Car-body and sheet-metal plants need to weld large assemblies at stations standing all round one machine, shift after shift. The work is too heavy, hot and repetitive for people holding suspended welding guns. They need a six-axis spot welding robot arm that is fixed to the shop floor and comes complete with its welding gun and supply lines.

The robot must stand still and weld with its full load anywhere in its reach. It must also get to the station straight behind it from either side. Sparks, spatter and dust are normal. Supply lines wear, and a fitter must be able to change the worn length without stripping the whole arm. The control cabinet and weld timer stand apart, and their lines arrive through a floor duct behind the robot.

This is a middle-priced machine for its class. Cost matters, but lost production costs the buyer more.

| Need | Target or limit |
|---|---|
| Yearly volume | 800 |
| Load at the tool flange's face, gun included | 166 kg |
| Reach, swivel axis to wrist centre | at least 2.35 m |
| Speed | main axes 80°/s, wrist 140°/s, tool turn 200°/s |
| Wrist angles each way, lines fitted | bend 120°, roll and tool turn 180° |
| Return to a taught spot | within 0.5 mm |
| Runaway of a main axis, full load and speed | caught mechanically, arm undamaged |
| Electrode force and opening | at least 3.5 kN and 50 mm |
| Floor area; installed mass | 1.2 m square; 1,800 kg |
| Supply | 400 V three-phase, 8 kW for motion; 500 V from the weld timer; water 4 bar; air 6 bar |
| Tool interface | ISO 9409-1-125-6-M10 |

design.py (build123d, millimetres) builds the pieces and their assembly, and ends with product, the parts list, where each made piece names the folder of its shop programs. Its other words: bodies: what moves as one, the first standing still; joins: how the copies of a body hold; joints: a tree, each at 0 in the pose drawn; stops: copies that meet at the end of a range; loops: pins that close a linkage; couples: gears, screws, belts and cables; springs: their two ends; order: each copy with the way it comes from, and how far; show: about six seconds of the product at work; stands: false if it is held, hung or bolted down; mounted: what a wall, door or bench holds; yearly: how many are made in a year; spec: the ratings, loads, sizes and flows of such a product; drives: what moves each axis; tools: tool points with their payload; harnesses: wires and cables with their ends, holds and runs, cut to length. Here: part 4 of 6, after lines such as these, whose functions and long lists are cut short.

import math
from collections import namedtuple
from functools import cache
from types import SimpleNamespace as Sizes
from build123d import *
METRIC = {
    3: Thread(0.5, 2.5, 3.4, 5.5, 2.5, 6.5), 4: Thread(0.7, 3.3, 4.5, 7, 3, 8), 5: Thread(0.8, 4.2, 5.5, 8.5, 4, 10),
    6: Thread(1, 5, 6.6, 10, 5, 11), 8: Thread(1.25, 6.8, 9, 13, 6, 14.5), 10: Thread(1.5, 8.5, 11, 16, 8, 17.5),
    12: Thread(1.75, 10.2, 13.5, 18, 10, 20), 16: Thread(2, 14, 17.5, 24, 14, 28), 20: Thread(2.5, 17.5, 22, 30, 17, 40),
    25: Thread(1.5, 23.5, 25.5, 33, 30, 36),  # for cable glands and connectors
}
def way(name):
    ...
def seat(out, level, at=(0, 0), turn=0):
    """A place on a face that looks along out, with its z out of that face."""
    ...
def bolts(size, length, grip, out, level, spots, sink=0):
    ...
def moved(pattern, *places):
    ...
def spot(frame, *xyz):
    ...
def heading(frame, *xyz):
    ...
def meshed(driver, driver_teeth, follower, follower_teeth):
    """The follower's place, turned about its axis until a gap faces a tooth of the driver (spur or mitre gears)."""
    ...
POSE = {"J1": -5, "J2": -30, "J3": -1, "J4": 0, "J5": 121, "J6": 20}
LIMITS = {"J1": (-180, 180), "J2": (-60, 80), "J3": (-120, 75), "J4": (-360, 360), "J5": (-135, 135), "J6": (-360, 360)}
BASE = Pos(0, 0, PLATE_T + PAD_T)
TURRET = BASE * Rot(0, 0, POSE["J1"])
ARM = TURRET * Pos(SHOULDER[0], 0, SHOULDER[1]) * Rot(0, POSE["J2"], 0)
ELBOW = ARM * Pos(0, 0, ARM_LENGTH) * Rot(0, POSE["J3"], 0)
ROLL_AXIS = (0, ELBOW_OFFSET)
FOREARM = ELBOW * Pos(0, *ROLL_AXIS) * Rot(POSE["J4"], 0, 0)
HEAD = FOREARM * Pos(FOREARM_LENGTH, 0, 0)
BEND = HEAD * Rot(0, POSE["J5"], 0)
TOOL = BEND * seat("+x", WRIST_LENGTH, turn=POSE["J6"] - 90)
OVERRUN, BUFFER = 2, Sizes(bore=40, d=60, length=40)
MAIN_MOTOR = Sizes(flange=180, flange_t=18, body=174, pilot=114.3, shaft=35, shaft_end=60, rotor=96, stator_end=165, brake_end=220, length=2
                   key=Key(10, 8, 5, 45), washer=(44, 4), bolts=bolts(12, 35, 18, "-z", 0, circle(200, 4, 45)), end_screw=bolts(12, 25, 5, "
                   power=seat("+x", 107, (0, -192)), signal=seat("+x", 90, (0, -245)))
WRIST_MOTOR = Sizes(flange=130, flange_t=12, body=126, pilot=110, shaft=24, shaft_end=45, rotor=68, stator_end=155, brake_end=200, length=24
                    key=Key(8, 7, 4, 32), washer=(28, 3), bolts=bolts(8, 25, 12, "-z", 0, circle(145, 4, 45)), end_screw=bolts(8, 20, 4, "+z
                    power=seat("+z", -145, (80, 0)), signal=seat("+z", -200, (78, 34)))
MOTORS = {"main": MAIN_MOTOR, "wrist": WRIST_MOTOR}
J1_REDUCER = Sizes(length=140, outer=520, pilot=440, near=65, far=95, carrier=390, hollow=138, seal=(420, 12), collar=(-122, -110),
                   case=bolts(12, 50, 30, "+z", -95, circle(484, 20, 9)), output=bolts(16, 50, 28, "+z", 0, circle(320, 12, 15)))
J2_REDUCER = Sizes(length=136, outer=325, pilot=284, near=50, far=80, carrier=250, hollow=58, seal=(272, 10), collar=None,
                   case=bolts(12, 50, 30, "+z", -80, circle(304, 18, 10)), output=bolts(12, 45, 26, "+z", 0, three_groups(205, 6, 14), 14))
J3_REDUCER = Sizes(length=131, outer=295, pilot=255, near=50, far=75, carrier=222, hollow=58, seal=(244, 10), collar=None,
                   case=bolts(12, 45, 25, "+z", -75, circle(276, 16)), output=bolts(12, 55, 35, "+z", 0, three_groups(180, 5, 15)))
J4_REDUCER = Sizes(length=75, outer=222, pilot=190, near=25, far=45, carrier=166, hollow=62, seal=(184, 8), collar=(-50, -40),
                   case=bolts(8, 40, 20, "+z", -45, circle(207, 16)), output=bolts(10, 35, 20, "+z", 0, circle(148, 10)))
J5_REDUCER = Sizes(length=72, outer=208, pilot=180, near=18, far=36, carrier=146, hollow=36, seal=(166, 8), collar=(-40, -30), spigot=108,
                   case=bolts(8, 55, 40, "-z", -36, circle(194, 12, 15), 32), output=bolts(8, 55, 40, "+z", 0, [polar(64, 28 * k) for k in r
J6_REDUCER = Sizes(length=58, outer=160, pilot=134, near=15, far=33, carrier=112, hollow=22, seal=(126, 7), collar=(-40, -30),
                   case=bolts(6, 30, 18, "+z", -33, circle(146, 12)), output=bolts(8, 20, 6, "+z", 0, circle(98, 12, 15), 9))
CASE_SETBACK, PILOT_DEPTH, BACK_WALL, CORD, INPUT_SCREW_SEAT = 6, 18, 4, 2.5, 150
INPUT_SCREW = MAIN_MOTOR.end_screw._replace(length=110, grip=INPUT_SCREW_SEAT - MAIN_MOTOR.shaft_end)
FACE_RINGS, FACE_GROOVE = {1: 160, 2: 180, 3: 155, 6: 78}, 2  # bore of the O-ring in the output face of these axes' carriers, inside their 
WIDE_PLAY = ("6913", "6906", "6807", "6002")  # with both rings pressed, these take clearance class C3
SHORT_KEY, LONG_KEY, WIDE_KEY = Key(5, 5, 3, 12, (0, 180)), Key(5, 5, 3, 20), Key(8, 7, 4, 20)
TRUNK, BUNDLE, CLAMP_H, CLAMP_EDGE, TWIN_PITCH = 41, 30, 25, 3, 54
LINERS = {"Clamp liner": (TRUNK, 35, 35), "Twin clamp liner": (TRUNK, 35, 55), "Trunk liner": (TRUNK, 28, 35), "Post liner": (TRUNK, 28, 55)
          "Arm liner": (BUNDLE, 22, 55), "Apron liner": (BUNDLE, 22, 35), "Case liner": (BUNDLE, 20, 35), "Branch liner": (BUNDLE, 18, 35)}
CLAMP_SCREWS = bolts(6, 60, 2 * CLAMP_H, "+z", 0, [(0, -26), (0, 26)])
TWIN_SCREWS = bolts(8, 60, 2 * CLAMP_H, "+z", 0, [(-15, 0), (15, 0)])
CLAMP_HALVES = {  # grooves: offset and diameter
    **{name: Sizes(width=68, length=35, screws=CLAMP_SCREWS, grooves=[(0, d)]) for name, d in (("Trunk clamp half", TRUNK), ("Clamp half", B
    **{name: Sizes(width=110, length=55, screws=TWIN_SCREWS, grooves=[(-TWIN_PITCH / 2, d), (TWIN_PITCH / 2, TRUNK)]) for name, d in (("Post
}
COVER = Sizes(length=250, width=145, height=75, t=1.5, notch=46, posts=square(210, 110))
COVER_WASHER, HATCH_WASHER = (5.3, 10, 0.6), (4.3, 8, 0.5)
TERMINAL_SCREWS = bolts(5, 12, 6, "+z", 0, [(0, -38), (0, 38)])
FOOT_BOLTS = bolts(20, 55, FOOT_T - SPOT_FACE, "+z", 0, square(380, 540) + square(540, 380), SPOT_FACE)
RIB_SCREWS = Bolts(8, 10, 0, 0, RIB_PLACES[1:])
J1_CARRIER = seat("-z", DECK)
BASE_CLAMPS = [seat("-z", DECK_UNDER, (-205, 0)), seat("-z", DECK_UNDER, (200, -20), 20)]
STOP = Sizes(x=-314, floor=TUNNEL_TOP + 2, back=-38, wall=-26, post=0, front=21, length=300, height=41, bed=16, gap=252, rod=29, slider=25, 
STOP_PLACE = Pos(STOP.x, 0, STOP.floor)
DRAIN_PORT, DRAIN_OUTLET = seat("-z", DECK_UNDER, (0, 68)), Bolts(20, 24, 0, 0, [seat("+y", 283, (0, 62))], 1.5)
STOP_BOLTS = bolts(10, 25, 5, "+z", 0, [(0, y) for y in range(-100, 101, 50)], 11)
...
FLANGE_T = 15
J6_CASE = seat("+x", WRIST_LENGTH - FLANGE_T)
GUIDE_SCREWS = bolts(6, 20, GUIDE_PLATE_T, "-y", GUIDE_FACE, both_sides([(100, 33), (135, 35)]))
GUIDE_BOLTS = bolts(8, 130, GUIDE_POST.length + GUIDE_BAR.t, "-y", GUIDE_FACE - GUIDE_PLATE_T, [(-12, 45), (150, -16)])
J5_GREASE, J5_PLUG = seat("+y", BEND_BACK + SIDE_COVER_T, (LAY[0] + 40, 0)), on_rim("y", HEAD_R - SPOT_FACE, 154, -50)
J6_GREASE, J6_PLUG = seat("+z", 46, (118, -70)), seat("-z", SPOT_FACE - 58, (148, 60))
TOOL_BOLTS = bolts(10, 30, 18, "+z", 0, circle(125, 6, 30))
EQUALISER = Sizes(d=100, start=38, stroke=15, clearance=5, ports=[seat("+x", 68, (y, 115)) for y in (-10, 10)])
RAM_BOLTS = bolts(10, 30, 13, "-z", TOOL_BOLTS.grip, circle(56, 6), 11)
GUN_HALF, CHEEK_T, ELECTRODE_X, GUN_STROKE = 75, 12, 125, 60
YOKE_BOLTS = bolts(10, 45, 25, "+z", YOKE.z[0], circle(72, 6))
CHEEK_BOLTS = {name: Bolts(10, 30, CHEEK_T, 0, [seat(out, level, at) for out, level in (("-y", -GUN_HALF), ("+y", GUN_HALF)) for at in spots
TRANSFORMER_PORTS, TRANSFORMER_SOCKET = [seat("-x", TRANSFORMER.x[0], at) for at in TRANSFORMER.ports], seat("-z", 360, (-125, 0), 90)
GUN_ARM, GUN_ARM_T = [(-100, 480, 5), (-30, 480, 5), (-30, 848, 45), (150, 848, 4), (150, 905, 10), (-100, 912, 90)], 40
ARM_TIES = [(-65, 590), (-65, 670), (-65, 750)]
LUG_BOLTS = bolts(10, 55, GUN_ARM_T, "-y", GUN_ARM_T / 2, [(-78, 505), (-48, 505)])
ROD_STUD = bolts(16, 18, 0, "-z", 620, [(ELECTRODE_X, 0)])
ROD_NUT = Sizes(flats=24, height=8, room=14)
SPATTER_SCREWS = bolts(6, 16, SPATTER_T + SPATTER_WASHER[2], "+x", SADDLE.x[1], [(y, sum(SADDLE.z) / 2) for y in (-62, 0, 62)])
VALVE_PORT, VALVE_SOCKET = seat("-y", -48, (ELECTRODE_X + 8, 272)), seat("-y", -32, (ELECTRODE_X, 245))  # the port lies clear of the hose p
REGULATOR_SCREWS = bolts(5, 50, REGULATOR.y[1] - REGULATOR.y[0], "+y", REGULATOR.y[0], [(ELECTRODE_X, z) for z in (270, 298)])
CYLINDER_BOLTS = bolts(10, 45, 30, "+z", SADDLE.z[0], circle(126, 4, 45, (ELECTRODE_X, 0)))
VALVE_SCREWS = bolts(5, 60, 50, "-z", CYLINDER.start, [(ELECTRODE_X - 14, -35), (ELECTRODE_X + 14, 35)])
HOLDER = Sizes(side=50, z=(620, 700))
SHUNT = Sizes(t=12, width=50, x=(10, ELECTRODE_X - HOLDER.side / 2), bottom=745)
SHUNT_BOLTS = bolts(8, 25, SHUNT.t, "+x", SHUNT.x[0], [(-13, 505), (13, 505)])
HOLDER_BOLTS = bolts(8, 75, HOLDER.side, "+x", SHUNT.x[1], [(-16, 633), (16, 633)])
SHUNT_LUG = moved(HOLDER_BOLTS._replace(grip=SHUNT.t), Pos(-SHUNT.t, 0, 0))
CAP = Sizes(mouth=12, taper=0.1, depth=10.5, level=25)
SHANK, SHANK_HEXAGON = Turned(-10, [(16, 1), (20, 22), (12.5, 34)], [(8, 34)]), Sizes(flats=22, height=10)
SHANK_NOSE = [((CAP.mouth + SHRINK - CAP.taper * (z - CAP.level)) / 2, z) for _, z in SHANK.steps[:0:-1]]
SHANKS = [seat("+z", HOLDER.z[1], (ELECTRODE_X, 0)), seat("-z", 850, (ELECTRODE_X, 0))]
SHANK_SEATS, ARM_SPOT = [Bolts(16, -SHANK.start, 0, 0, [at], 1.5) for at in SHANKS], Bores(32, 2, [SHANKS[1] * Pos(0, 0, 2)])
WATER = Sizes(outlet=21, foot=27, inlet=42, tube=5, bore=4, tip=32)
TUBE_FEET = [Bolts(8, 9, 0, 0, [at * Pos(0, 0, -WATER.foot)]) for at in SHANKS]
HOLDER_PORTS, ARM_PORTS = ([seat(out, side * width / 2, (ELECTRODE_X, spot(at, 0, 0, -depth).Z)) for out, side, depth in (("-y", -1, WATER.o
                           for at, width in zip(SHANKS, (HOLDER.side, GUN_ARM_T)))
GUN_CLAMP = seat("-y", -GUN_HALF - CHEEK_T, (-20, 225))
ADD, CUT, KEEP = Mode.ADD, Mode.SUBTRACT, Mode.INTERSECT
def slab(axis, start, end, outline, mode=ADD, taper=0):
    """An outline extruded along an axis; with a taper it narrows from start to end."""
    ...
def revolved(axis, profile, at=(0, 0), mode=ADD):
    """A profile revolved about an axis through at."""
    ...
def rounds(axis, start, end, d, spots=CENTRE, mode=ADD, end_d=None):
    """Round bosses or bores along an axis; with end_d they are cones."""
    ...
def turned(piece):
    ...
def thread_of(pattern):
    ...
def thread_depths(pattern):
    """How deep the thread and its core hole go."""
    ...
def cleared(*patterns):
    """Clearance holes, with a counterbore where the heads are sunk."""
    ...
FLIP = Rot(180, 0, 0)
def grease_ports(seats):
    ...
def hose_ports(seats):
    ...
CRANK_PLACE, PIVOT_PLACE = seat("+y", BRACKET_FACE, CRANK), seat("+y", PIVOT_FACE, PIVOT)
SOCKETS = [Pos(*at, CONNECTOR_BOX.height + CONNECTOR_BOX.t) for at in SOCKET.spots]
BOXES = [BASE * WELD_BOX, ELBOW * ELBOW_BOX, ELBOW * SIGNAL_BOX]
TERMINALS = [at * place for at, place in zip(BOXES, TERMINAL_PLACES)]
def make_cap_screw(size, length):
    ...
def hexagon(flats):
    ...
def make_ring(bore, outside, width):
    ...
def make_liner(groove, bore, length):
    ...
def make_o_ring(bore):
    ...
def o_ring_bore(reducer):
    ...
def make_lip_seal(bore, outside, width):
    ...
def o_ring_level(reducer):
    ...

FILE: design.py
def make_shunt():
    s, (x0, x1) = SHUNT, SHUNT.x
    r = (x1 - x0) / 2 - 0.1
    with BuildPart() as shunt:
        slab("y", -s.width / 2, s.width / 2, [(x0, 485), (x0, s.bottom, r), (x1, s.bottom, r), (x1, HOLDER.z[0]), (x1 - s.t, HOLDER.z[0]),
                                              (x1 - s.t, s.bottom - s.t, r - s.t), (x0 + s.t, s.bottom - s.t, r - s.t), (x0 + s.t, 485)])
        cleared(SHUNT_BOLTS, SHUNT_LUG)
    return shunt.part


@cache
def make_water_tube():
    foot, length = TUBE_FEET[0], WATER.foot + WATER.tip
    with BuildPart() as tube:
        rounds("z", -foot.length, 0, foot.size)
        rounds("z", 0, length, WATER.tube)
        rounds("z", -foot.length, length, WATER.bore, mode=CUT)
    return tube.part


@cache
def make_electrode_shank():
    with BuildPart() as shank:
        slab("z", 0, SHANK_HEXAGON.height, hexagon(SHANK_HEXAGON.flats))
        rounds("z", 0, SHANK_HEXAGON.height, CAP.mouth, mode=CUT)
        turned(SHANK)
        revolved("z", SHANK_NOSE + [(8, z) for _, z in reversed(SHANK_NOSE)], mode=CUT)
    return shank.part


@cache
def make_electrode_cap():
    with BuildPart() as cap:
        revolved("z", [(CAP.mouth / 2, 0), (8, 0), (8, 20, 5), (0, 20), (0, CAP.depth), ((CAP.mouth - CAP.taper * CAP.depth) / 2, CAP.depth)])
    return cap.part


# ================================================================ Where the copies stand
ROLL = ELBOW * seat("+x", 0, ROLL_AXIS)
J1_GEAR = TURRET * Pos(0, 0, J1_WHEEL_LEVEL)
MOTOR_PLACES = [TURRET * J1_MOTOR, TURRET * J2_MOTOR, ELBOW * J3_MOTOR, *(ELBOW * at for at in WRIST_MOTORS)]
ROTORS = [meshed(J1_GEAR, J1_WHEEL.teeth, MOTOR_PLACES[0], J1_PINION.teeth), *MOTOR_PLACES[1:3],
          *(meshed(ROLL, wheel.teeth, at, pinion.teeth) for wheel, at, pinion in zip((J4_WHEEL, J5_WHEEL, J6_WHEEL), MOTOR_PLACES[3:], PINIONS))]
UNITS = [BASE * J1_CARRIER, ARM * J2_CARRIER, ARM * J3_CARRIER, FOREARM * seat("+x", J4_OUTPUT), HEAD * J5_UNIT, TOOL * Pos(0, 0, -FLANGE_T)]
CASES = [TURRET * J1_CARRIER, TURRET * J2_CASE, ELBOW * J3_CASE, ELBOW * J4_CASE, BEND * J5_UNIT, BEND * J6_CASE]
REDUCERS = [J1_REDUCER, J2_REDUCER, J3_REDUCER, J4_REDUCER, J5_REDUCER, J6_REDUCER]
NECK_MITRES = HEAD * seat("-x", 0)
J5_INPUT = meshed(NECK_MITRES, LARGE_MITRE.teeth, HEAD * seat("+y", 0), LARGE_MITRE.teeth)
CROSS = meshed(NECK_MITRES, SMALL_MITRE.teeth, HEAD * seat("+y", 0), SMALL_MITRE.teeth)
LAY_PLACE = meshed(CROSS, SIDE_GEAR.teeth, BEND * seat("+y", 0, LAY), SIDE_GEAR.teeth)
J6_INPUT = meshed(LAY_PLACE, SMALL_MITRE.teeth, BEND * seat("+x", LAY[0]), SMALL_MITRE.teeth)
ROD, CRANK_END = BALANCER * Pos(0, 0, ROD_START), TURRET * CRANK_PLACE * CRANK_BOLT.seats[0]
EYES = [BALANCER, BALANCER * Pos(0, 0, BALANCER_SPAN) * FLIP]
STOP_SLEEVES = [*(ARM * at * Pos(0, 0, STOP_PIN.steps[0][1]) for at in STOP_PIN_BOLTS.seats), ELBOW * ELBOW_PIN_PLACE * Pos(0, 0, ELBOW_PIN.steps[-1][1] - BUFFER.length)]
Clamp = namedtuple("Clamp", "place liners half screw", defaults=[(), "Clamp half", "Clamp screw"])  # liners: one for each groove
LINED, TWIN = (["Clamp liner"], "Trunk clamp half"), (["Arm liner", "Twin clamp liner"], "Twin clamp half", "Twin clamp screw")
CLAMPS = {
    "trunk": Clamp(BASE * BASE_CLAMPS[0], ["Trunk liner"], "Trunk clamp half"), "base": Clamp(BASE * BASE_CLAMPS[1], *LINED), "inlet": Clamp(BASE * SERVICE_CLAMP), "feed": Clamp(BASE * FEED_CLAMP),
    "post": Clamp(TURRET * POST_CLAMP, ["Post liner", "Twin clamp liner"], "Post clamp half", "Twin clamp screw"), "loop": Clamp(TURRET * LOOP_CLAMP, *TWIN),
    "arm root": Clamp(ARM * ARM_CLAMPS[0], *TWIN)._replace(screw="Riser screw"), "arm top": Clamp(ARM * ARM_CLAMPS[1], *TWIN),
    "apron front": Clamp(ELBOW * ELBOW_CLAMPS[0], *LINED), "apron rear": Clamp(ELBOW * ELBOW_CLAMPS[1], ["Apron liner"]),
    "shelf": Clamp(ELBOW * ELBOW_CLAMPS[2], *TWIN)._replace(liners=["Arm liner", "Shelf liner"]),
    "case top": Clamp(ELBOW * CASE_CLAMPS[0], ["Case liner"]), "case side": Clamp(ELBOW * CASE_CLAMPS[1], ["Branch liner"]), "drum": Clamp(ELBOW * DRUM_CLAMP, *LINED, "Hood screw"),
    **{name: Clamp(FOREARM * place, *LINED) for name, place in zip(("shell", "forearm", "collar"), FOREARM_CLAMPS)}, "gun": Clamp(TOOL * GUN_CLAMP, *LINED),
}
LINED_GROOVES = {piece: [(name, k) for name, clamp in CLAMPS.items() for k, lining in enumerate(clamp.liners) if lining == piece] for piece in LINERS}
SHAFT_BEARINGS = [ROLL * Pos(0, 0, x) for x in (J4_SHAFT.start, FRONT_STUB.steps[3][1])]
SMALL_BEARINGS = [CROSS * Pos(0, 0, BEND_POCKET - 9), LAY_PLACE * Pos(0, 0, BEND_POCKET - 9), LAY_PLACE * Pos(0, 0, SMALL_MITRE.back)]
NEEDLES = [ROLL * Pos(0, 0, REAR_STUB.bores[0][1]), ROLL * Pos(0, 0, FRONT_STUB.start), J5_INPUT * Pos(0, 0, LARGE_MITRE.front), ROLL * Pos(0, 0, FRONT_STUB.bores[1][1])]
THRUST_WASHERS = [*(at * Pos(0, 0, SMALL_MITRE.back) for at in (NECK_MITRES, CROSS)), ROLL * Pos(0, 0, WHEEL_LEVELS["J6"] + J6_WHEEL.blank.steps[-1][1])]
HUBS = [place * seat("+z" if out > 0 else "-z", face) for name, place in (("inner shaft", ROLL), ("cross shaft", CROSS), ("cross shaft", LAY_PLACE)) for face, out in HUB_FACES[name]]
SHAFT_CLIPS = [*HUBS, J6_INPUT * seat("-z", SMALL_MITRE.front)]
HOSE_NIPPLES = [*(BASE * at for at in MANIFOLD_PORTS), *(TOOL * at for at in (*TRANSFORMER_PORTS, *ARM_PORTS, VALVE_PORT, *HOLDER_PORTS)), BASE * DRAIN_PORT,
                *(ELBOW * at for at in COUPLING_PORTS)]
GREASE_NIPPLES = [*(TURRET * at for at in TURRET_GREASE), *(ELBOW * at for at in ELBOW_GREASE), BEND * J5_GREASE, BEND * J6_GREASE]
GREASE_PLUGS = [*(TURRET * at for at in TURRET_PLUGS.seats), *(ELBOW * at for at in ELBOW_PLUGS.seats), HEAD * J5_PLUG, BEND * J6_PLUG]
INSULATORS = [TOOL * seat(out, side * GUN_ARM_T / 2, at) for out, side in (("-y", -1), ("+y", 1)) for at in ARM_TIES]
SMALL_DOWELS = moved(PLATE_DOWELS, ELBOW).seats + moved(WRIST_DOWELS, HEAD).seats + moved(TWIST_DOWELS, BEND).seats
CONNECTORS = BASE * CONNECTOR_PLACE
TIE_BOLTS = bolts(12, 190, 2 * (GUN_HALF + CHEEK_T), "-y", GUN_HALF + CHEEK_T, ARM_TIES)


def halves(piece):
    return [clamp.place * side for clamp in CLAMPS.values() if clamp.half == piece for side in (Pos(), Pos(0, 0, 2 * CLAMP_H) * Rot(0, 180, 0))]


def groove_of(name, k):
    return CLAMPS[name].place * seat("+x", 0, (CLAMP_HALVES[CLAMPS[name].half].grooves[k][0], CLAMP_H))


def liners(piece):
    return [groove_of(*groove) * make_liner(*LINERS[piece]) for groove in LINED_GROOVES[piece]]


def key_places(key):
    shafts = [("J4 shaft", ROLL), ("rear stub", ROLL), ("front stub", ROLL), ("inner shaft", ROLL)]
    return [place * Pos(d / 2 - kind.depth, 0, level) for name, place in shafts for kind, d, level in KEYS[name] if kind._replace(depth=key.depth) == key]


def lip_seal(k):
    reducer = REDUCERS[k]
    return CASES[k] * Pos(0, 0, -CASE_SETBACK - reducer.seal[1]) * make_lip_seal(reducer.carrier, *reducer.seal)


def o_ring(k):
    return CASES[k] * Pos(0, 0, o_ring_level(REDUCERS[k])) * make_o_ring(o_ring_bore(REDUCERS[k]))


def face_ring(k):
    return UNITS[k] * Pos(0, 0, -FACE_GROOVE / 2) * make_o_ring(FACE_RINGS[k + 1])


SCREWS = {
    "Foot bolt": moved(FOOT_BOLTS, BASE), "Stop bolt": moved(STOP_BOLTS, BASE * STOP_PLACE), "Stop rod": moved(STOP_ROD, BASE * STOP_PLACE),
    "Guard bolt": moved(GUARD_BOLTS, BASE), "Back plate screw": moved(BACK_PLATE_SCREWS, BASE), "Socket screw": moved(SOCKET_SCREWS, *(CONNECTORS * at for at in SOCKETS)),
    "Board screw": moved(bolts(3, 8, BOARD.t, "+z", BOARD.lift, BOARD.holes), BASE * BOARD_PLACE),
    "Connector box screw": moved(bolts(5, 12, CONNECTOR_BOX.t + COVER_WASHER[2], "+z", CONNECTOR_BOX.height, CONNECTOR_BOX.posts), CONNECTORS),
    "Service screw": moved(SERVICE_SCREWS, BASE), "Manifold bolt": moved(MANIFOLD_BOLTS, BASE), "Earth screw": moved(EARTH_SCREW, BASE),
    "Cover screw": moved(bolts(5, 12, COVER.t + COVER_WASHER[2], "+z", COVER.height, COVER.posts), *BOXES), "Terminal screw": moved(TERMINAL_SCREWS, *TERMINALS),
    "Rib screw": moved(RIB_SCREWS, BASE), "Hatch screw": moved(HATCH_SCREWS, CONNECTORS), "Grease plug": grease_ports(GREASE_PLUGS),
    **{name: moved(pattern, *(c.place for c in CLAMPS.values() if c.screw == name)) for name, pattern in (("Clamp screw", CLAMP_SCREWS), ("Twin clamp screw", TWIN_SCREWS))},
    "Riser screw": moved(RISER_SCREWS, ARM), "Cup bolt": moved(CUP_BOLTS, TURRET), "Coupling screw": moved(COUPLING_SCREWS, ELBOW), "Regulator screw": moved(REGULATOR_SCREWS, TOOL),
    **{f"J{k + 1} case bolt": moved(reducer.case, CASES[k]) for k, reducer in enumerate(REDUCERS)},
    **{f"J{k + 1} output bolt": moved(reducer.output, UNITS[k]) for k, reducer in enumerate(REDUCERS)},
    "Main motor bolt": moved(MAIN_MOTOR.bolts, *MOTOR_PLACES[:3]), "Wrist motor bolt": moved(WRIST_MOTOR.bolts, *MOTOR_PLACES[3:]),

    "J1 pinion screw": moved(MAIN_MOTOR.end_screw, ROTORS[0]), "Input screw": moved(INPUT_SCREW, *ROTORS[1:3]), "Pinion screw": moved(WRIST_MOTOR.end_screw, *ROTORS[3:]),
    "J1 wheel screw": moved(J1_WHEEL_SCREWS, J1_GEAR), "Post screw": moved(POST_SCREWS, TURRET), "Tray screw": moved(TRAY_SCREWS, TURRET),
    "Switch screw": moved(SWITCH_SCREWS, TURRET * SWITCH_PLACE), "Bracket bolt": moved(BRACKET_BOLTS, TURRET), "Loop plate screw": moved(LOOP_PLATE_SCREWS, TURRET),
    "Pin screw": moved(PIN_SCREWS, ARM * PIVOT_PLACE), "Crank bolt": moved(CRANK_BOLT, TURRET * CRANK_PLACE), "Draw bolt": moved(DRAW_BOLTS, TURRET * CRANK_PLACE),
    "Balancer bolt": EYE_BOLT._replace(seats=[ROD * ROD_THREADS.seats[0]]),
    "Rail screw": moved(RAIL_SCREWS, ARM), "Stop pin bolt": moved(STOP_PIN_BOLTS, ARM), "Lifting plug": moved(SPARE_SCREWS, ARM), "Ear bolt": moved(EAR_BOLTS, ARM * EAR_PLACE),
    "Shaft screw": moved(SHAFT_SCREW, ROLL), "Motor plate bolt": moved(PLATE_BOLTS, ELBOW), "Shelf screw": moved(SHELF_SCREWS, ELBOW), "Signal plate screw": moved(SIGNAL_PLATE_SCREWS, ELBOW),
    "Drum screw": moved(DRUM_SCREWS, ELBOW), "Hood screw": moved(HOOD_SCREWS, ELBOW), "Shell screw": moved(SHELL_SCREWS, FOREARM), "Shield screw": moved(SHIELD_SCREWS, FOREARM),
    "Nose screw": moved(NOSE_SCREWS, FOREARM), "Collar screw": moved(COLLAR_SCREW, FOREARM), "Spatter screw": moved(SPATTER_SCREWS, TOOL),
    "Wrist bolt": moved(WRIST_BOLTS, HEAD), "Wrist cover screw": moved(WRIST_COVER_SCREWS, HEAD * WRIST_COVER_PLACE), "Twist bolt": moved(TWIST_BOLTS, BEND),
    "Side cover screw": moved(SIDE_COVER_SCREWS, BEND), "Guide screw": moved(GUIDE_SCREWS, BEND), "Guide bolt": moved(GUIDE_BOLTS, BEND),
    "Tool bolt": moved(TOOL_BOLTS, TOOL), "Ram bolt": moved(RAM_BOLTS, TOOL), "Yoke bolt": moved(YOKE_BOLTS, TOOL), "Tie bolt": moved(TIE_BOLTS, TOOL), "Lug bolt": moved(LUG_BOLTS, TOOL),
    **{f"Cheek {name} bolt": moved(pattern, TOOL) for name, pattern in CHEEK_BOLTS.items()},
    "Cylinder bolt": moved(CYLINDER_BOLTS, TOOL), "Valve screw": moved(VALVE_SCREWS, TOOL), "Shunt bolt": moved(SHUNT_BOLTS, TOOL), "Holder bolt": moved(HOLDER_BOLTS, TOOL),
}


def screws(name):
    pattern = SCREWS[name]
    return [at * Pos(0, 0, pattern.grip) * make_cap_screw(pattern.size, pattern.length) for at in pattern.seats]


def washers(washer, *names):
    return [at * Pos(0, 0, SCREWS[name].grip - washer[2]) * make_ring(*washer) for name in names for at in SCREWS[name].seats]


# ================================================================ What the shop is told
CREAM, BLACK, STEEL, BLACKENED = "#e6d8a0 paint", "black paint", "steel", "blackened steel"
MADE = [  # material, finish, pieces
    ("cast iron", CREAM, "Base"),
    ("ductile iron", CREAM, "Turret, Crank bracket, Lower arm, Wrist body, Bend housing, Twist housing"),
    ("aluminium A356", CREAM, "Elbow housing, Forearm"),
    ("case-hardening steel 16MnCr5", STEEL, "J1 wheel, J1 pinion, J4 pinion, J5 pinion, J6 pinion, J4 wheel, J5 wheel, J6 wheel, Side gear, Cross shaft"),
    ("case-hardening steel 16MnCr5", BLACKENED, "Pivot pin"),
    ("alloy steel 42CrMo4", STEEL, "J4 shaft, Rear stub, Front stub, Lay shaft"),
    ("alloy steel 42CrMo4", BLACKENED, "Tool flange, Stop housing, Stop slider, Crank pin"),
    ("alloy steel 42CrMo4", CREAM, "Stop pin, Stop ear"),
    ("hardened shaft steel", STEEL, "Inner shaft, Balancer rod"),
    ("steel C45", BLACKENED, "Balancer eye, Piston"),
    ("structural steel S355", STEEL, "Drive tube, Cable sleeve, Bearing spacer"),
    ("structural steel S355", BLACK, "Balancer tube, Top cap, Bottom cap, Can eye"),
    ("mild steel S235", BLACKENED, "Crush cup"),
    ("mild steel S235", "#24508f paint", "Floor plate"),
    ("mild steel S235", "#4a4038 paint", "Mounting pad"),
    ("mild steel S235", CREAM, "Back plate, Service bracket, Signal plate, Guard spacer, Guide post, Service cover, Elbow stop pin"),
    ("structural steel S355", CREAM, "Guide bar, Swivel guard, Hose hood"),
    ("structural steel S355", BLACK, "Cable post, Lead tray, Loop plate, Dog rail, Elbow shelf, Guide plate, Guide shell, Loop guard, Forearm shield, Nose shield"),
    ("steel DC01", CREAM, "Connector box, Battery hatch, Box cover, Signal box cover, Weld box cover"),
    ("aluminium 5052-H32", CREAM, "Hose drum, Drum shell"),
    ("rubber", "black rubber", "Drum band"),
    ("PC", "clear", "Spatter guard"),
    ("aluminium 6061-T6", CREAM, "Motor plate, Wrist cover, Side cover"),
    ("aluminium 6061-T6", "aluminium", "Clamp riser"),
    ("aluminium 6061-T6", "#6b5f57 paint", "Gun adapter, Gun yoke, Gun cheek, Cylinder saddle"),
    ("aluminium 6063-T6", "aluminium", ", ".join(CLAMP_HALVES)),
    ("brass C360", "brass", "Manifold, Coupling block"),
    ("copper", "copper", "Gun arm, Electrode holder"),
    ("acetal (POM)", "black plastic", "Spring guide, Sleeve liner"),
    ("phenolic laminate", "brown plastic", "Insulator"),
    ("spring steel 54SiCr6", STEEL, "Outer spring, Inner spring"),
    ("FR4", "green plastic", "Battery board"),
]
REDUCER_NAMES = ["hollow cycloidal reducer 4900 N m 37.34:1", "cycloidal reducer RV-500N 192.75:1", "cycloidal reducer RV-380N 185:1",
                 "hollow cycloidal reducer 980 N m 36.75:1, main bearings for 3430 N m of tilt", "hollow cycloidal reducer 1000 N m 81:1", "cycloidal reducer 500 N m 75:1"]
REDUCER_GRAMS = [(37000, 113000, 4000), (13000, 43000, 1200), (10500, 32500, 1200), (4300, 11000, 1200), (3900, 8600, 500), (2100, 3600, 190)]  # case, carrier, input gear
MOTOR_NAMES = {"Main": "AC servo motor 400 V 5.5 kW 35 N m with 24 V brake and 17-bit absolute encoder",
               "Wrist": "AC servo motor 400 V 2.5 kW 15.9 N m with 24 V brake and 17-bit absolute encoder"}
MOTOR_GRAMS = {"Main": (15000, 6500, 3500, 1000), "Wrist": (6300, 2700, 1500, 500)}  # frame, rotor, brake, encoder


def threads(*patterns):
    return [{"male": False, "d": p.size, "pitch": thread_of(p).pitch, "from": at.position, "to": spot(at, 0, 0, -thread_depths(p)[0])} for p in patterns for at in p.seats]


def male_thread(size, length, at=Pos(), fine=0):
    return [{"male": True, "d": size, "pitch": fine or METRIC[size].pitch, "from": at.position, "to": spot(at, 0, 0, -length)}]


def coupling_thread(male):
    return [{**male_thread(SOCKET.nose, SOCKET.front - CABINET_PLUG.start, Pos(0, 0, SOCKET.front), SOCKET.pitch)[0], "male": male}]


def unit(name, finish, material, grams, threaded=()):
    return {"bought": name, "finish": finish, "material": material, "grams": grams, **({"threads": threaded} if threaded else {})}


def spacer(size, height, grams):
    tap = {**male_thread(size, min(height - 3, 14), Pos(0, 0, height))[0], "male": False}
    return unit(f"hexagon spacer M{size} x {height}, male and female", "zinc steel", "steel", grams, [*male_thread(size, 6), tap])


def drive_pieces():
    for size, name in MOTOR_NAMES.items():
        frame, rotor, brake, encoder = MOTOR_GRAMS[size]
        yield f"{size} motor", unit(name, BLACK, "steel", frame)
        yield f"{size} rotor", unit(name, STEEL, "steel", rotor, threads(MOTORS[size.lower()].end_screw))
        yield f"{size} brake", unit(name, BLACK, "steel", brake)
        yield f"{size} encoder", unit(name, BLACK, "aluminium", encoder)
    for n, (reducer, name, (case, carrier, gear)) in enumerate(zip(REDUCERS, REDUCER_NAMES, REDUCER_GRAMS), 1):
        yield f"J{n} reducer case", unit(name, CREAM, "steel", case, threads(reducer.case) if reducer is J5_REDUCER else ())
        yield f"J{n} reducer carrier", unit(name, STEEL, "steel", carrier, threads(reducer.output))
        yield f"J{n} input gear", unit(name, STEEL, "hardened steel", gear, threads(J1_WHEEL_TAPS) if reducer is J1_REDUCER else ())
        yield f"J{n} oil seal", unit(f"radial shaft seal {reducer.carrier} x {reducer.seal[0]} x {reducer.seal[1]} NBR", "black rubber", "rubber NBR", round(reducer.carrier / 2))
        yield f"J{n} O-ring", {"bought": f"ORING {o_ring_bore(reducer):g}x{CORD}", "material": "rubber NBR"}
    for n, bore in FACE_RINGS.items():
        yield f"J{n} face O-ring", {"bought": f"ORING {bore}x{CORD}", "material": "rubber NBR"}
    for name, grams in (("6824", 580), ("6913", 220), ("6906", 50), ("6807", 28), ("6806", 25), ("6002", 30)):
        for ring in ("inner", "outer"):
            yield f"Bearing {name} {ring}", unit(f"ball bearing {name}-2RS" + " C3" * (name in WIDE_PLAY), STEEL, "bearing steel 100Cr6", grams / 2)


GUN_CYLINDER = "weld gun cylinder, bore 100, stroke 80, with gun-open switch and insulated rod that can't turn"
GUN_EQUALISER = "pneumatic equalising unit for weld guns, with ball spline, stroke 15"
PIECES = {
    **{name: {"folder": name.lower().replace(" ", "_"), "material": material, "finish": finish} for material, finish, names in MADE for name in names.split(", ")},
    # Cap screws are of grade 12.9 and go in with threadlocker; those that pass into a grease room, with sealant
    **{name: {"bought": f"ISO4762 M{pattern.size}x{pattern.length}", "finish": BLACKENED} for name, pattern in SCREWS.items()},
    **dict(drive_pieces()),
    # Only what stands above the floor is drawn; the anchors are bonded 170 deep in the concrete
    "Anchor stud": {"bought": "ROD M20x55", "hosted": True}, "Anchor washer": {"bought": "ISO7089 M20"}, "Anchor nut": {"bought": "ISO4032 M20"},
    # The eye is tightened on it to 100 kN, against the rod's flats.
    "Rod stud": unit(f"stud DIN 976 M20 x {STUD_LENGTH}, grade 10.9", BLACKENED, "steel", 120, male_thread(EYE_BOLT.size, STUD_LENGTH)),
    "Tie nut": {"bought": "ISO4032 M12"}, "Holder nut": {"bought": "ISO4032 M8"}, "Rod nut": {"bought": f"ISO4035 M{ROD_STUD.size}"},
    "Foot dowel": {"bought": "ISO2338 16x40"}, "Dowel": {"bought": "ISO2338 8x20"}, "Tool dowel": {"bought": "ISO2338 10x20"},
    "Bracket dowel": unit("hardened dowel pin ISO 8734 20 x 50", STEEL, "hardened steel", 123), "Hatch nut": {"bought": "CLINCH M4"},
    "Crank washer": unit("washer ISO 7094 16", "zinc steel", "steel", 87), "Pivot ring": unit("shim rings DIN 988 40 x 50, packed to 3.7", STEEL, "spring steel", 20),
    "Guide ring": unit("slit piston guide ring 152 x 149 x 9.5, bronze-filled PTFE", "brown plastic", "PTFE", 18) | {"flexible": True},
    "Circlip": unit("circlip DIN 472 90 x 3", BLACKENED, "spring steel", 34) | {"flexible": True},
    "Wide key": unit("parallel key DIN 6885 A 8 x 7 x 20", STEEL, "steel C45", 8), "Long key": unit("parallel key DIN 6885 A 5 x 5 x 20", STEEL, "steel C45", 4),
    "Short key": unit("parallel key DIN 6885 AB 5 x 5 x 12", STEEL, "steel C45", 2),
    "Shaft circlip": unit("circlip DIN 471 15 x 1", BLACKENED, "spring steel", 0.7) | {"flexible": True},
    "Shaft shim": unit("laminated shim 6.2 x 14 x 3, peeled to size in layers of 0.05", STEEL, "stainless steel 304", 1.5),
    "J1 pinion washer": unit("washer ISO 7094 12", "zinc steel", "steel", 43), "Pinion washer": unit("washer ISO 7094 8", "zinc steel", "steel", 13),
    "Shaft washer": unit("washer ISO 7094 6", "zinc steel", "steel", 5), "Earth lock washer": unit("toothed lock washer DIN 6798 A 8.4", "zinc steel", "spring steel", 1),
    "Cover lock washer": unit("toothed lock washer DIN 6798 A 5.3", "zinc steel", "spring steel", 0.3),
    "Hatch lock washer": unit("toothed lock washer DIN 6798 A 4.3", "zinc steel", "spring steel", 0.2),
    "Spatter washer": unit("washer ISO 7093 6", "zinc steel", "steel", 3),
    "Needle bearing": unit("needle bearing HK1512", STEEL, "bearing steel 100Cr6", 11),
    "Eye bearing": unit("spherical plain bearing GE40-UK-2RS, sealed and maintenance-free", STEEL, "bearing steel 100Cr6", 310),
    "Rod bush": unit("plain bush 30 x 34 x 20, PTFE-lined", "bronze", "phosphor bronze", 30),
    "Thrust washer": unit("thrust washer 15 x 28 x 1, PTFE-lined", "bronze", "phosphor bronze", 3),
    # Their bores are finished to a light interference by the supplier
    "Large mitre gear": unit("mitre gear module 2.5, 28 teeth, hardened, bore 30 with 8 mm keyway", BLACKENED, "hardened steel", 390),
    "Small mitre gear": unit("mitre gear module 2.5, 18 teeth, hardened, bore 15 with two 5 mm keyways", BLACKENED, "hardened steel", 80),
    "Sleeve seal": unit("radial shaft seal 110 x 130 x 12 NBR", "black rubber", "rubber NBR", 70),
    "Stop buffer": unit("polyurethane push-in bumper 28 x 4, for a 22 mm hole, 90 Shore A", "black rubber", "TPU", 7),
    "Stop sleeve": unit("polyurethane tube spring 60 x 40 x 40, 90 Shore A", "black rubber", "TPU", 75),
    **{name: unit(f"split cable entry grommet for {cores}, IP54", "black rubber", "rubber EPDM", 15)
       for name, cores in (("Grommet", "3 x 10.5"), ("Elbow grommet", "twice 3 x 10.5"), ("Signal grommet", "2 x 6.2"))},
    **{name: unit("self-adhesive EPDM foam sealing strip 7 x 3", "black rubber", "foam", 3) for name in ("Box gasket", "Connector box gasket")},
    **{name: unit(f"slit rubber clamp insert {groove} x {bore} x {length}", "black rubber", "rubber NBR", round((groove ** 2 - bore ** 2) * length / 1000) + 6)
       for name, (groove, bore, length) in LINERS.items()},
    "Blind plug": unit("ribbed sealing plug for a 12 mm hole", "#55605a rubber", "rubber EPDM", 1),
    "Grease nipple": unit("grease nipple DIN 71412 A M6", "zinc steel", "steel", 4, male_thread(6, 6)),
    "Flush plug": {"bought": f"ISO4026 M{TURRET_PLUGS.size}x{TURRET_PLUGS.length}", "finish": BLACKENED},
    "Hose nipple": unit("push-in hose fitting M12 x 1.5 with sealing ring, for 12 mm hose", "brass", "brass CW617N", 28, male_thread(NIPPLE.thread, NIPPLE.screwed, fine=NIPPLE.pitch)),
    "Drain fitting": unit("screw-in bulkhead fitting M20 x 1.5 with screw plug, for 12 mm hose", "brass", "brass CW617N", 85, male_thread(DRAIN_OUTLET.size, DRAIN_OUTLET.length, fine=DRAIN_OUTLET.fine)),
    "Signal coupler": unit("M23 bulkhead feed-through, 12 poles, body M25 x 1.5", "chrome", "brass CW617N", 130, male_thread(FEED_THREAD.size, FEED_THREAD.length)),
    "Flow switch": unit("water flow switch 24 V, M12 x 1.5", STEEL, "stainless steel 304", 120, male_thread(NIPPLE.thread, NIPPLE.screwed, fine=NIPPLE.pitch)),
    "Connector box spacer": spacer(5, CONNECTOR_BOX.height, 45), "Cover spacer": spacer(5, COVER.height, 36), "Board spacer": spacer(3, BOARD.lift, 2),
    # The two power sockets have insert 25-19: nineteen size 12 contacts, for 23 A and 4 mm2.
    "Panel socket": unit("circular panel socket MIL-DTL-38999/20, shell 25, 600 V, with screen backshell", "chrome", "aluminium", 70, coupling_thread(True)),
    "Cabinet plug": unit("circular plug MIL-DTL-38999/26, shell 25, 600 V, with screen backshell", "chrome", "aluminium", 170, coupling_thread(False)),
    "Socket nut": {"bought": "ISO4032 M3"},
    "Terminal block": unit("shrouded terminal block 690 V 125 A, two poles and an earth pole that its foot bonds to the plate", "grey plastic", "PA6 V0", 240),
    "Signal terminals": unit("terminal block, 8 poles, pitch 8", "grey plastic", "PA6 V0", 110),
    "Zone switch": unit("flush inductive safety sensor 24 V, two self-testing outputs (OSSD), range 8 mm", BLACK, "zinc", 420),
    "Transformer": unit("medium-frequency weld transformer 500 V 60 kVA with rectifier and thermostat, water-cooled", "dark grey paint", "steel", 22000,
                        threads(CHEEK_BOLTS["transformer"], LUG_BOLTS, SHUNT_BOLTS, hose_ports(TRANSFORMER_PORTS))),
    "Equaliser": unit(GUN_EQUALISER, "#6b5f57 paint", "aluminium", 1900, threads(YOKE_BOLTS)), "Equaliser ram": unit(GUN_EQUALISER, STEEL, "steel", 2500, threads(RAM_BOLTS)),
    "Gun cylinder": unit(GUN_CYLINDER, BLACK, "aluminium", 6500, threads(CYLINDER_BOLTS, VALVE_SCREWS)),
    "Gun piston": unit(GUN_CYLINDER, "chrome", "steel", 2600, male_thread(ROD_STUD.size, ROD_STUD.length + ROD_NUT.room, ROD_STUD.seats[0] * Pos(0, 0, ROD_NUT.room))),
    "Gun valve": unit("5/2 solenoid valve 24 V 4 W, flanged onto the cylinder's ports, with a supply port in its side", BLACK, "aluminium", 650, threads(hose_ports([VALVE_PORT]), REGULATOR_SCREWS)),
    "Regulator": unit("differential pressure regulator for gun equalisers, flanged, 24 V 6 W, 0 to 10 V for -6 to 6 bar", BLACK, "aluminium", 550),
    "Shunt": unit("laminated shunt, 600 mm2 of 0.2 mm copper leaves", "copper", "copper", 1500),
    "Water tube": unit("cooling tube for electrode holders, 5 x 0.5, with M8 foot, precoated with thread lock", "brass", "brass CW617N", 7, male_thread(TUBE_FEET[0].size, TUBE_FEET[0].length)),
    "Electrode shank": unit("screw-in cap adaptor, CuCrZr (ISO 5182 A2/2, yield 400 MPa), M16 x 1.5 with thread seal, taper 12 of ISO 5821", "copper", "copper", 75,
                            male_thread(SHANK_SEATS[0].size, SHANK_SEATS[0].length, fine=SHANK_SEATS[0].fine)),
    "Electrode cap": unit("electrode cap ISO 5821 F1-16-20, CuCrZr", "copper", "copper", 23),
}


def copies(text):
    """Names of copies from 'Base, Dowel:3-4, Foot bolt'; a screw without numbers stands for its whole pattern."""
    names = []
    for item in text.split(", "):
        name, _, numbers = item.partition(":")
        span = [int(n) for n in numbers.split("-")] if numbers else [1, len(SCREWS[name].seats) if name in SCREWS else 1]
        names += [f"{name}-{n}" for n in range(span[0], span[-1] + 1)]
    return names


def stator(size, numbers):
    return f"{size} motor:{numbers}, {size} brake:{numbers}, {size} encoder:{numbers}"


def case_side(n):
    return f"J{n} reducer case, J{n} oil seal, J{n} O-ring, J{n} case bolt"


def carrier_side(n):
    return f"J{n} reducer carrier, J{n} output bolt" + f", J{n} face O-ring" * (n in FACE_RINGS)


def pair(name, part):
    """The two copies of a clamp's half, or of its screw."""
    piece = getattr(CLAMPS[name], part)
    n = [other for other, clamp in CLAMPS.items() if getattr(clamp, part) == piece].index(name)
    return [f"{piece}:{2 * n + 1}", f"{piece}:{2 * n + 2}"]


def liner(name):
    """The copies of a clamp's liners."""
    return [f"{piece}:{LINED_GROOVES[piece].index((name, k)) + 1}" for k, piece in enumerate(CLAMPS[name].liners)]


def clamped(*names):
    return ", ".join(copy for name in names for copy in pair(name, "half") + pair(name, "screw") + liner(name))


BODIES = {
    "base": f"Floor plate, Mounting pad, Base, {carrier_side(1)}",
    "stop slider": "Stop slider",
    "turret": f"Turret, {case_side(1)}, {case_side(2)}, {stator('Main', '1-2')}, Main motor bolt:1-8, Bearing 6824 outer, Sleeve seal, Grease nipple:1-2, Grease plug:1-2, Cable post, Post screw, "
              "Crush cup:1-2, Cup bolt, Stop buffer:1-2, Lead tray, Tray screw, Zone switch, Switch screw, Crank bracket, Bracket dowel:1-2, Bracket bolt, Crank pin, Crank washer, Crank bolt, Draw bolt, Loop plate, Loop plate screw, "
              + clamped("post", "loop"),
    "lower arm": f"Lower arm, {carrier_side(2)}, {carrier_side(3)}, Pivot pin, Pin screw:1-4, Dog rail, Rail screw, Stop pin:1-2, Stop sleeve:1-2, Stop pin bolt, Lifting plug, Loop guard, "
                 "Stop ear, Ear bolt, Clamp riser, " + clamped("arm root", "arm top"),
    "balancer can": "Can eye, Eye bearing:1, Pivot ring:1-2, Spring guide, Top cap, Balancer tube, Bottom cap, Rod bush, Outer spring, Inner spring",
    "balancer rod": "Balancer rod, Piston, Guide ring, Balancer bolt, Rod stud, Balancer eye, Eye bearing:2",
    "elbow": f"Elbow housing, {case_side(3)}, {case_side(4)}, {stator('Main', 3)}, Main motor bolt:9-12, {stator('Wrist', '1-3')}, Wrist motor bolt, Motor plate, Motor plate bolt, "
             "Dowel:1-2, Bearing 6913 outer, Circlip, Bearing 6806 outer, Grease nipple:3-4, Grease plug:3-4, Flush plug:1-2, Elbow stop pin, Stop sleeve:3, "
             "Elbow shelf, Shelf screw, Coupling block, Coupling screw, Hose nipple:15-20, Signal coupler, Signal plate, Signal plate screw, Box cover, Signal box cover, Blind plug:1-8, Cover spacer:5-12, "
             "Cover screw:5-12, Cover lock washer:5-12, Box gasket:2-3, Elbow grommet, Signal grommet, Terminal block:2, Signal terminals, Terminal screw:3-6, Hose hood, Hose drum, Drum band, Drum screw, "
             + clamped("apron front", "apron rear", "shelf", "case top", "case side", "drum"),
    "forearm": f"Forearm, Wrist body, {carrier_side(4)}, {carrier_side(5)}, Wrist bolt, Dowel:3-4, Wrist cover, Wrist cover screw, Bearing 6807 outer, Bearing 6906 outer:2, "
               "Bearing spacer, Grease plug:5, Drum shell, Shell screw, Forearm shield, Shield screw, Nose shield, Nose screw, Collar screw, " + clamped("shell", "forearm", "collar"),
    "wrist": f"Bend housing, Twist housing, {case_side(5)}, {case_side(6)}, Twist bolt, Dowel:5-6, Bearing 6002 outer:1-3, Side cover, Side cover screw, Guide plate, Guide shell:1-2, Guide screw, "
             "Guide post:1-2, Guide bar, Guide bolt, Grease nipple:5-6, Grease plug:6",
    "flange": f"Tool flange, {carrier_side(6)}, Tool dowel, Gun adapter, Tool bolt, Equaliser ram, Ram bolt",
    "gun frame": "Equaliser, Gun yoke, Yoke bolt, Gun cheek:1-2, Cheek yoke bolt, Cheek transformer bolt, Cheek saddle bolt, "
              "Transformer, Gun arm, Lug bolt, Insulator:1-6, Tie bolt, Tie nut:1-3, Cylinder saddle, Gun cylinder, Cylinder bolt, Gun valve, Valve screw, Regulator, Regulator screw, Shunt, Shunt bolt, "
              "Spatter guard, Spatter washer:1-3, Spatter screw, Water tube:2, Electrode shank:2, Electrode cap:2, Hose nipple:7-11, " + clamped("gun"),
    "electrode": "Gun piston, Rod nut, Electrode holder, Holder bolt, Holder nut:1-2, Water tube:1, Electrode shank:1, Electrode cap:1, Hose nipple:12-13",
    "J1 centre gear": "J1 input gear, J1 wheel, J1 wheel screw, Bearing 6824 inner",
    "J1 rotor": "Main rotor:1, J1 pinion, J1 pinion washer, J1 pinion screw",
    "J2 rotor": "Main rotor:2, J2 input gear, Input screw:1",
    "J3 rotor": "Main rotor:3, J3 input gear, Input screw:2",
    **{f"J{n + 3} rotor": f"Wrist rotor:{n}, J{n + 3} pinion, Pinion washer:{n}, Pinion screw:{n}" for n in (1, 2, 3)},
    "J4 shaft": "J4 shaft, J4 wheel, J4 input gear, Wide key:1-2, Bearing 6913 inner, Bearing 6906 outer:1",
    "J5 shaft": "Drive tube, Rear stub, Front stub, J5 wheel, Large mitre gear:1, Wide key:3-4, Bearing 6906 inner:1-2, Bearing 6807 inner, Needle bearing:1-2, Needle bearing:4",
    "J5 input": "J5 input gear, Large mitre gear:2, Needle bearing:3",
    "J6 shaft": "Inner shaft, J6 wheel, Small mitre gear:1, Thrust washer:1, Thrust washer:3, Shaft shim, Shaft washer, Shaft screw, Long key, Short key:1-2, Shaft circlip:1, Bearing 6806 inner",
    "cross shaft": "Cross shaft, Small mitre gear:2, Thrust washer:2, Side gear:1, Short key:3-6, Shaft circlip:2-3, Bearing 6002 inner:1",
    "lay shaft": "Lay shaft, Small mitre gear:3, Side gear:2, Short key:7-10, Shaft circlip:4-5, Bearing 6002 inner:2-3",
    "J6 input": "J6 input gear, Small mitre gear:4, Shaft circlip:6",
}
# Dowels, shaft seals, clinch nuts, blind plugs, the rod bush and the needle bearing in the J5 input gear bring their own oversize, and are drawn at nominal size
# The electrode caps hold on their tapers, and are twisted off to be changed.
# The flat joints of motors, motor plate, forearm, wrist and its covers are sealed with liquid gasket
JOINS = {  # the first copy of each line is joined to each of the others
    "weld": ["Floor plate, Mounting pad", "Guide plate, Guide shell:1-2", "Balancer tube, Top cap, Bottom cap", "Top cap, Can eye"],
    "glue": ["Hose drum, Drum band", "Stop pin:1, Stop sleeve:1", "Stop pin:2, Stop sleeve:2", "Elbow stop pin, Stop sleeve:3",
             "Box gasket:1, Service bracket, Grommet:1-2", "Box gasket:2, Elbow shelf, Elbow grommet", "Box gasket:3, Signal plate, Signal grommet", "Connector box gasket, Back plate"],
    "press": ["Cable sleeve, Base, Sleeve liner", "Crush cup:1, Stop buffer:1", "Crush cup:2, Stop buffer:2",
              "Signal box cover, Blind plug:1-8", "Connector box, Hatch nut:1-2", "Mounting pad, Foot dowel:1-2", "Turret, Bearing 6824 outer, Sleeve seal, Bracket dowel:1-2", "J1 input gear, Bearing 6824 inner",
              *(f"J{n} reducer case, J{n} oil seal" for n in range(1, 7)), "Can eye, Eye bearing:1", "Balancer eye, Eye bearing:2", "Bottom cap, Rod bush",
              "Elbow housing, Bearing 6913 outer, Dowel:1-2, Elbow stop pin", "J4 shaft, J4 wheel, Bearing 6913 inner", "Drive tube, Rear stub, Front stub",
              "Rear stub, J5 wheel, Bearing 6906 inner:1, Needle bearing:1", "Front stub, Large mitre gear:1, Bearing 6906 inner:2, Bearing 6807 inner, Needle bearing:2, Needle bearing:4",
              "Inner shaft, Small mitre gear:1, J6 wheel", "J6 wheel, Bearing 6806 inner", "Wrist body, Bearing 6807 outer, Bearing 6906 outer:2, Dowel:3-4",
              "J5 input gear, Large mitre gear:2, Needle bearing:3", "Cross shaft, Small mitre gear:2, Side gear:1, Bearing 6002 inner:1",
              "Lay shaft, Small mitre gear:3, Side gear:2, Bearing 6002 inner:2-3", "Bend housing, Bearing 6002 outer:1-2", "Twist housing, Bearing 6002 outer:3, Dowel:5-6",
              "J6 input gear, Small mitre gear:4", "Tool flange, Tool dowel", "Electrode shank:1, Electrode cap:1", "Electrode shank:2, Electrode cap:2"],
}


def hinge(name, on, moves, place, out="+z"):
    joint = {"name": name, "type": "hinge", "on": on, "moves": moves, "at": place.position, "axis": heading(place, *way(out))}
    return {**joint, "range": [limit - POSE[name] for limit in LIMITS[name]]} if name in LIMITS else joint


def slide(name, on, moves, place, out, travel):
    return {**hinge(name, on, moves, place, out), "type": "slide", "range": travel}


SHAFTS = [  # body, what it turns in, its axis
    ("J1 centre gear", "turret", J1_GEAR), *((f"J{n} rotor", "turret" if n < 3 else "elbow", at) for n, at in enumerate(ROTORS, 1)),
    *((f"{name} shaft", "elbow", ROLL * Pos(0, 0, level)) for name, level in WHEEL_LEVELS.items()), ("J5 input", "forearm", J5_INPUT * Pos(0, 0, BEND_FACE)),
    ("cross shaft", "wrist", SMALL_BEARINGS[0]), ("lay shaft", "wrist", SMALL_BEARINGS[1]), ("J6 input", "wrist", CASES[5] * Pos(0, 0, -J6_REDUCER.far)),
]
JOINTS = [
    hinge("J1", "base", "turret", TURRET * Pos(0, 0, TURRET_FLOOR)), hinge("J2", "turret", "lower arm", UNITS[1]), hinge("J3", "lower arm", "elbow", UNITS[2]),
    # With the hose package on, the controller keeps J4 and J6 within 200 degrees each way
    hinge("J4", "elbow", "forearm", UNITS[3]), hinge("J5", "forearm", "wrist", HEAD, "+y"), hinge("J6", "wrist", "flange", TOOL),
    slide("equaliser", "flange", "gun frame", TOOL * Pos(0, 0, EQUALISER.start), "+z", [-EQUALISER.stroke, 0]),
    slide("gun", "gun frame", "electrode", TOOL * SHANKS[0], "+z", [0, GUN_STROKE]),
    # The turret's dog pushes the slider along near the end of each half turn
    slide("J1 stop", "base", "stop slider", BASE * STOP_PLACE * Pos(0, 0, STOP.rod), "+y", [-STOP_TRAVEL, STOP_TRAVEL]),
    {**hinge("balancer swing", "lower arm", "balancer can", BALANCER, "+x"), "range": [-5, 15]},
    slide("balancer stroke", "balancer can", "balancer rod", ROD, "+z", [-15, 110]),
    *(hinge(body, on, body, place) for body, on, place in SHAFTS),
]


def reduction(follows, n, ratio):
    return {"follows": follows, "drive": f"J{n}", "ratio": ratio, "between": copies(f"J{n} input gear, J{n} reducer {'case' if n == 5 else 'carrier'}"), "unit": True}


def mesh(follows, drive, ratio, gears):
    return {"follows": follows, "drive": drive, "ratio": ratio, "between": copies(gears)}

# The wrist is a coupled one: the controller also turns the J5 shaft once with each turn of J4, and the J6 shaft once with each of J4 and J5
COUPLES = [
    reduction("J1 centre gear", 1, 37.34), mesh("J1 rotor", "J1 centre gear", J1_WHEEL.teeth / J1_PINION.teeth, "J1 pinion, J1 wheel"),
    reduction("J2 rotor", 2, 192.75), reduction("J3 rotor", 3, -185),
    reduction("J4 shaft", 4, -36.75), mesh("J4 rotor", "J4 shaft", -J4_WHEEL.teeth / PINIONS[0].teeth, "J4 pinion, J4 wheel"),
    reduction("J5 input", 5, -80), mesh("J5 shaft", "J5 input", 1, "Large mitre gear:1-2"), mesh("J5 rotor", "J5 shaft", -J5_WHEEL.teeth / PINIONS[1].teeth, "J5 pinion, J5 wheel"),
    reduction("J6 input", 6, 75), mesh("lay shaft", "J6 input", -1, "Small mitre gear:3-4"), mesh("cross shaft", "lay shaft", -1, "Side gear:1-2"),
    mesh("J6 shaft", "cross shaft", 1, "Small mitre gear:1-2"), mesh("J6 rotor", "J6 shaft", -J6_WHEEL.teeth / PINIONS[2].teeth, "J6 pinion, J6 wheel"),
]
# Rated torque, peak torque and speed of each axis: the lesser of what its motor and its reducer give
RATINGS = [(4700, 9400, 105), (4900, 12250, 93), (3724, 9310, 97), (950, 2450, 160), (950, 2350, 160), (490, 1225, 240)]
CARRIED_ALONG = {"J5": {"with": "J4"}, "J6": {"with": "J5"}}  # the J6 motor turns with J4 as well
DRIVES = [{"joint": f"J{k + 1}", "by": copies("{0} motor:{1}, {0} rotor:{1}".format("Main" if k < 3 else "Wrist", k % 3 + 1)),
           "rated": rated, "peak": peak, "speed": speed, "brake": True, **CARRIED_ALONG.get(f"J{k + 1}", {})}
          for k, (rated, peak, speed) in enumerate(RATINGS)]
DRIVES += [{"joint": "gun", "by": copies("Gun cylinder, Gun piston"), "rated": 3900, "peak": 4700, "speed": 250},
           {"joint": "equaliser", "by": copies("Equaliser ram, Equaliser"), "rated": 1490, "peak": 1790, "speed": 100}]  # at full pressure, on its end stop


# ---------------------------------------------------------------- Order of assembly
def put(frame, out, travel, *turns):
    """Steps that all come from one side, in turn; each is a list of copies or a group."""
    steps = []
    for turn in turns:
        steps += [turn] if isinstance(turn, dict) else []
        steps.append({"put": ["@" + turn["group"]] if isinstance(turn, dict) else copies(turn), "from": heading(frame, *way(out)), "travel": travel})
    return steps


def led(text, *moves):
    """A step round a corner: its moves, from its place outward."""
    return [{"put": copies(text), "path": [heading(frame, *way(out)) * travel for frame, out, travel in moves]}]


def screwed(text):
    """Screws, each along its own axis; those that stand alike go in together."""
    steps = {}
    for name in copies(text):
        pattern, number = SCREWS[name.rpartition("-")[0]], int(name.rpartition("-")[2])
        out = tuple(round(v, 6) + 0.0 for v in heading(pattern.seats[number - 1], 0, 0, 1))
        steps.setdefault((out, pattern.length), []).append(name)
    return [{"put": names, "from": out, "travel": length + 2} for (out, length), names in steps.items()]


def singly(name):
    return [step for n in range(len(SCREWS[name].seats)) for step in screwed(f"{name}:{n + 1}")]


def each(name, places, numbers, travel, out="+z"):
    return [step for n in numbers for step in put(places[n - 1], out, travel, f"{name}:{n}")]


def group(name, first, *steps):
    return {"group": name, "steps": [{"put": copies(first)}, *(step for some in steps for step in some)]}


def keys(name, key, *numbers):
    return each(name, key_places(key), numbers, 10, "+x")


def locked(n):
    """The two keys and the circlip of a gear on a shaft's end."""
    return f"Short key:{2 * n - 1}-{2 * n}", f"Shaft circlip:{n}"


def bearing(name, n=1):
    return f"Bearing {name} inner:{n}, Bearing {name} outer:{n}"


def sealed_reducer(n, *steps):
    parts = f"J{n} reducer case, J{n} reducer carrier" + (f", J{n} input gear" if REDUCERS[n - 1].collar else "")
    seals = [f"J{n} oil seal"] + [f"J{n} face O-ring"] * (n in FACE_RINGS)
    return group(f"J{n} reducer", parts, put(CASES[n - 1], "+z", 30, *seals), put(CASES[n - 1], "-z", 60, f"J{n} O-ring"), *steps)


def geared_motor(n, *gear):
    size, k = ("Main", n) if n < 4 else ("Wrist", n - 3)
    motor = group(f"J{n} motor", f"{stator(size, k)}, {size} rotor:{k}", put(ROTORS[n - 1], "+z", 80, *gear[:-1]), screwed(gear[-1]))
    return put(ROTORS[n - 1], "-z", 200, motor) + screwed(f"{size} motor bolt:{4 * k - 3}-{4 * k}")


def stacked(name):
    lower, upper = pair(name, "half")
    return lower, *liner(name), upper


def clamps(*names):
    return [step for name in names for step in put(CLAMPS[name].place, "+z", 30, *stacked(name)) + screwed(", ".join(pair(name, "screw")))]


def open_box(n):
    fittings = ["Terminal block:1, Grommet:1-2", "Terminal block:2, Elbow grommet", "Signal terminals, Signal grommet"][n - 1]
    return put(BOXES[n - 1], "+z", 30, f"Box gasket:{n}", f"Cover spacer:{4 * n - 3}-{4 * n}", fittings) + screwed(f"Terminal screw:{2 * n - 1}-{2 * n}")


def shut_box(n):
    signal = group("signal box cover", "Signal box cover", put(BOXES[2], "+z", 10, "Blind plug:1-8"))
    cover, four = ["Weld box cover", "Box cover", signal][n - 1], f"{4 * n - 3}-{4 * n}"
    return put(BOXES[n - 1], "+z", 90, cover, f"Cover lock washer:{four}") + screwed(f"Cover screw:{four}")


SWIVEL_GROUP = group(
    "swivel", "Turret",
    put(BASE, "-z", 220, sealed_reducer(1, put(BASE, "+z", 60, "J1 wheel"), screwed("J1 wheel screw"), put(BASE, "+z", 30, bearing("6824")))), screwed("J1 case bolt"))
# The plate is anchored on site and the robot is lowered onto it; the order has it the other way round
FLOOR_GROUP = group("floor", "Floor plate", put(BASE, "+z", 60, "Mounting pad", "Anchor stud:1-12", "Anchor washer:1-12", "Anchor nut:1-12", "Foot dowel:1-2"))
# The springs are squeezed in a press; a split collar on the rod holds the eyes apart until both pins are in
ROD_GROUP = group(
    "spring pack", "Balancer rod", put(ROD, "+z", 40, "Rod stud", group("rod eye", "Balancer eye", put(ROD, "+x", 40, "Eye bearing:2"))),
    put(ROD, "-z", 540, group("rod guide", "Bottom cap", put(ROD, "+z", 30, "Rod bush")), "Spring guide", "Inner spring", "Outer spring", "Piston", "Guide ring"), screwed("Balancer bolt"))
BALANCER_GROUP = group(
    "balancer", "Can eye", put(ROD, "+z", 20, "Top cap"), put(ROD, "+z", 540, "Balancer tube", ROD_GROUP), put(ROD, "+x", 100, "Eye bearing:1"),
    put(ROD, "+x", 40, "Pivot ring:1", "Crank pin"), put(ROD, "-x", 20, "Pivot ring:2", "Crank washer"), screwed("Crank bolt"))
J4_SHAFT_GROUP = group("J4 shaft", "J4 shaft", put(ROLL, "-z", 50, bearing("6913")), keys("Wide key", WIDE_KEY, 1, 2))
ELBOW_GROUP = group(
    "elbow", "Elbow housing", put(ELBOW, "+y", 150, sealed_reducer(3)), screwed("J3 case bolt"), put(ROLL, "+z", 80, sealed_reducer(4)), screwed("J4 case bolt"),
    put(ROLL, "-z", 320, J4_SHAFT_GROUP, "Circlip", "J4 wheel"), put(ELBOW, "+y", 90, "Elbow stop pin", "Stop sleeve:3"),
    each("Grease nipple", GREASE_NIPPLES, (3, 4), 15), screwed("Grease plug:3-4"), each("Flush plug", [ELBOW * at for at in J4_PORTS], (1, 2), 10))
STUB_GROUP = group(
    "front stub", "Front stub", put(ROLL, "-z", 60, "Needle bearing:2", bearing("6807")), put(ROLL, "+z", 190, "Needle bearing:4", "Bearing spacer", bearing("6906", 2)), keys("Wide key", WIDE_KEY, 4))
TWIST_GROUP = group("twist housing", "Twist housing", put(BEND, "+y", 20, "Dowel:5-6"), put(BEND, "-y", 130, bearing("6002", 3)))
BEND_GROUP = group(
    "bend unit", "Bend housing", put(BEND, "-y", 60, sealed_reducer(5, put(BEND, "-y", 45, "Needle bearing:3", "Large mitre gear:2"))), screwed("J5 case bolt"),
    put(BEND, "+y", 170, "Cross shaft", bearing("6002")), put(BEND, "-y", 20, "Thrust washer:2", "Small mitre gear:2", *locked(2)), put(BEND, "+y", 25, "Side gear:1", *locked(3)))
WRIST_GROUP = group(
    "wrist", "Wrist body", put(ROLL, "-z", 200, "Dowel:3-4", STUB_GROUP), led("Large mitre gear:1", (HEAD, "+x", 40), (HEAD, "-y", 120)),
    put(ROLL, "-z", 50, "Drive tube", group("rear stub", "Rear stub", put(ROLL, "+z", 20, "Needle bearing:1"))), put(ROLL, "-z", 1100, "Inner shaft"),
    *(led(piece, (HEAD, "+x", 20), (HEAD, "-y", 120)) for piece in ("Thrust washer:1", "Small mitre gear:1", *locked(1))),
    put(HEAD, "+y", 80, BEND_GROUP), screwed("J5 output bolt"), put(HEAD, "-y", 20, "Wrist cover"), screwed("Wrist cover screw"),
    put(BEND, "-y", 200, TWIST_GROUP), screwed("Twist bolt"), put(BEND, "+y", 170, "Lay shaft", bearing("6002", 2)),
    put(BEND, "-y", 130, "Small mitre gear:3", *locked(4)),
    put(BEND, "+y", 25, "Side gear:2", *locked(5), "Side cover"), screwed("Side cover screw"),
    put(TOOL, "+z", 60, sealed_reducer(6, put(TOOL, "-z", 20, "Small mitre gear:4", "Shaft circlip:6"))), screwed("J6 case bolt"), put(TOOL, "+z", 20, "Tool flange"), screwed("J6 output bolt"),
    each("Grease nipple", GREASE_NIPPLES, (5, 6), 15), screwed("Grease plug:5-6"))
EQUALISER_GROUP = group("equaliser", "Equaliser, Equaliser ram", put(TOOL, "-z", 20, "Gun adapter"), screwed("Ram bolt"))
SECONDARY_GROUP = group(
    "transformer and arm", "Transformer", put(TOOL, "-y", 100, "Gun arm", "Insulator:1-3"), screwed("Lug bolt"), put(TOOL, "+y", 100, "Insulator:4-6", "Shunt"), screwed("Shunt bolt"),
    put(TOOL, "-z", 50, "Water tube:2", "Electrode shank:2", "Electrode cap:2"), each("Hose nipple", HOSE_NIPPLES, (7, 8, 9, 10), 15))
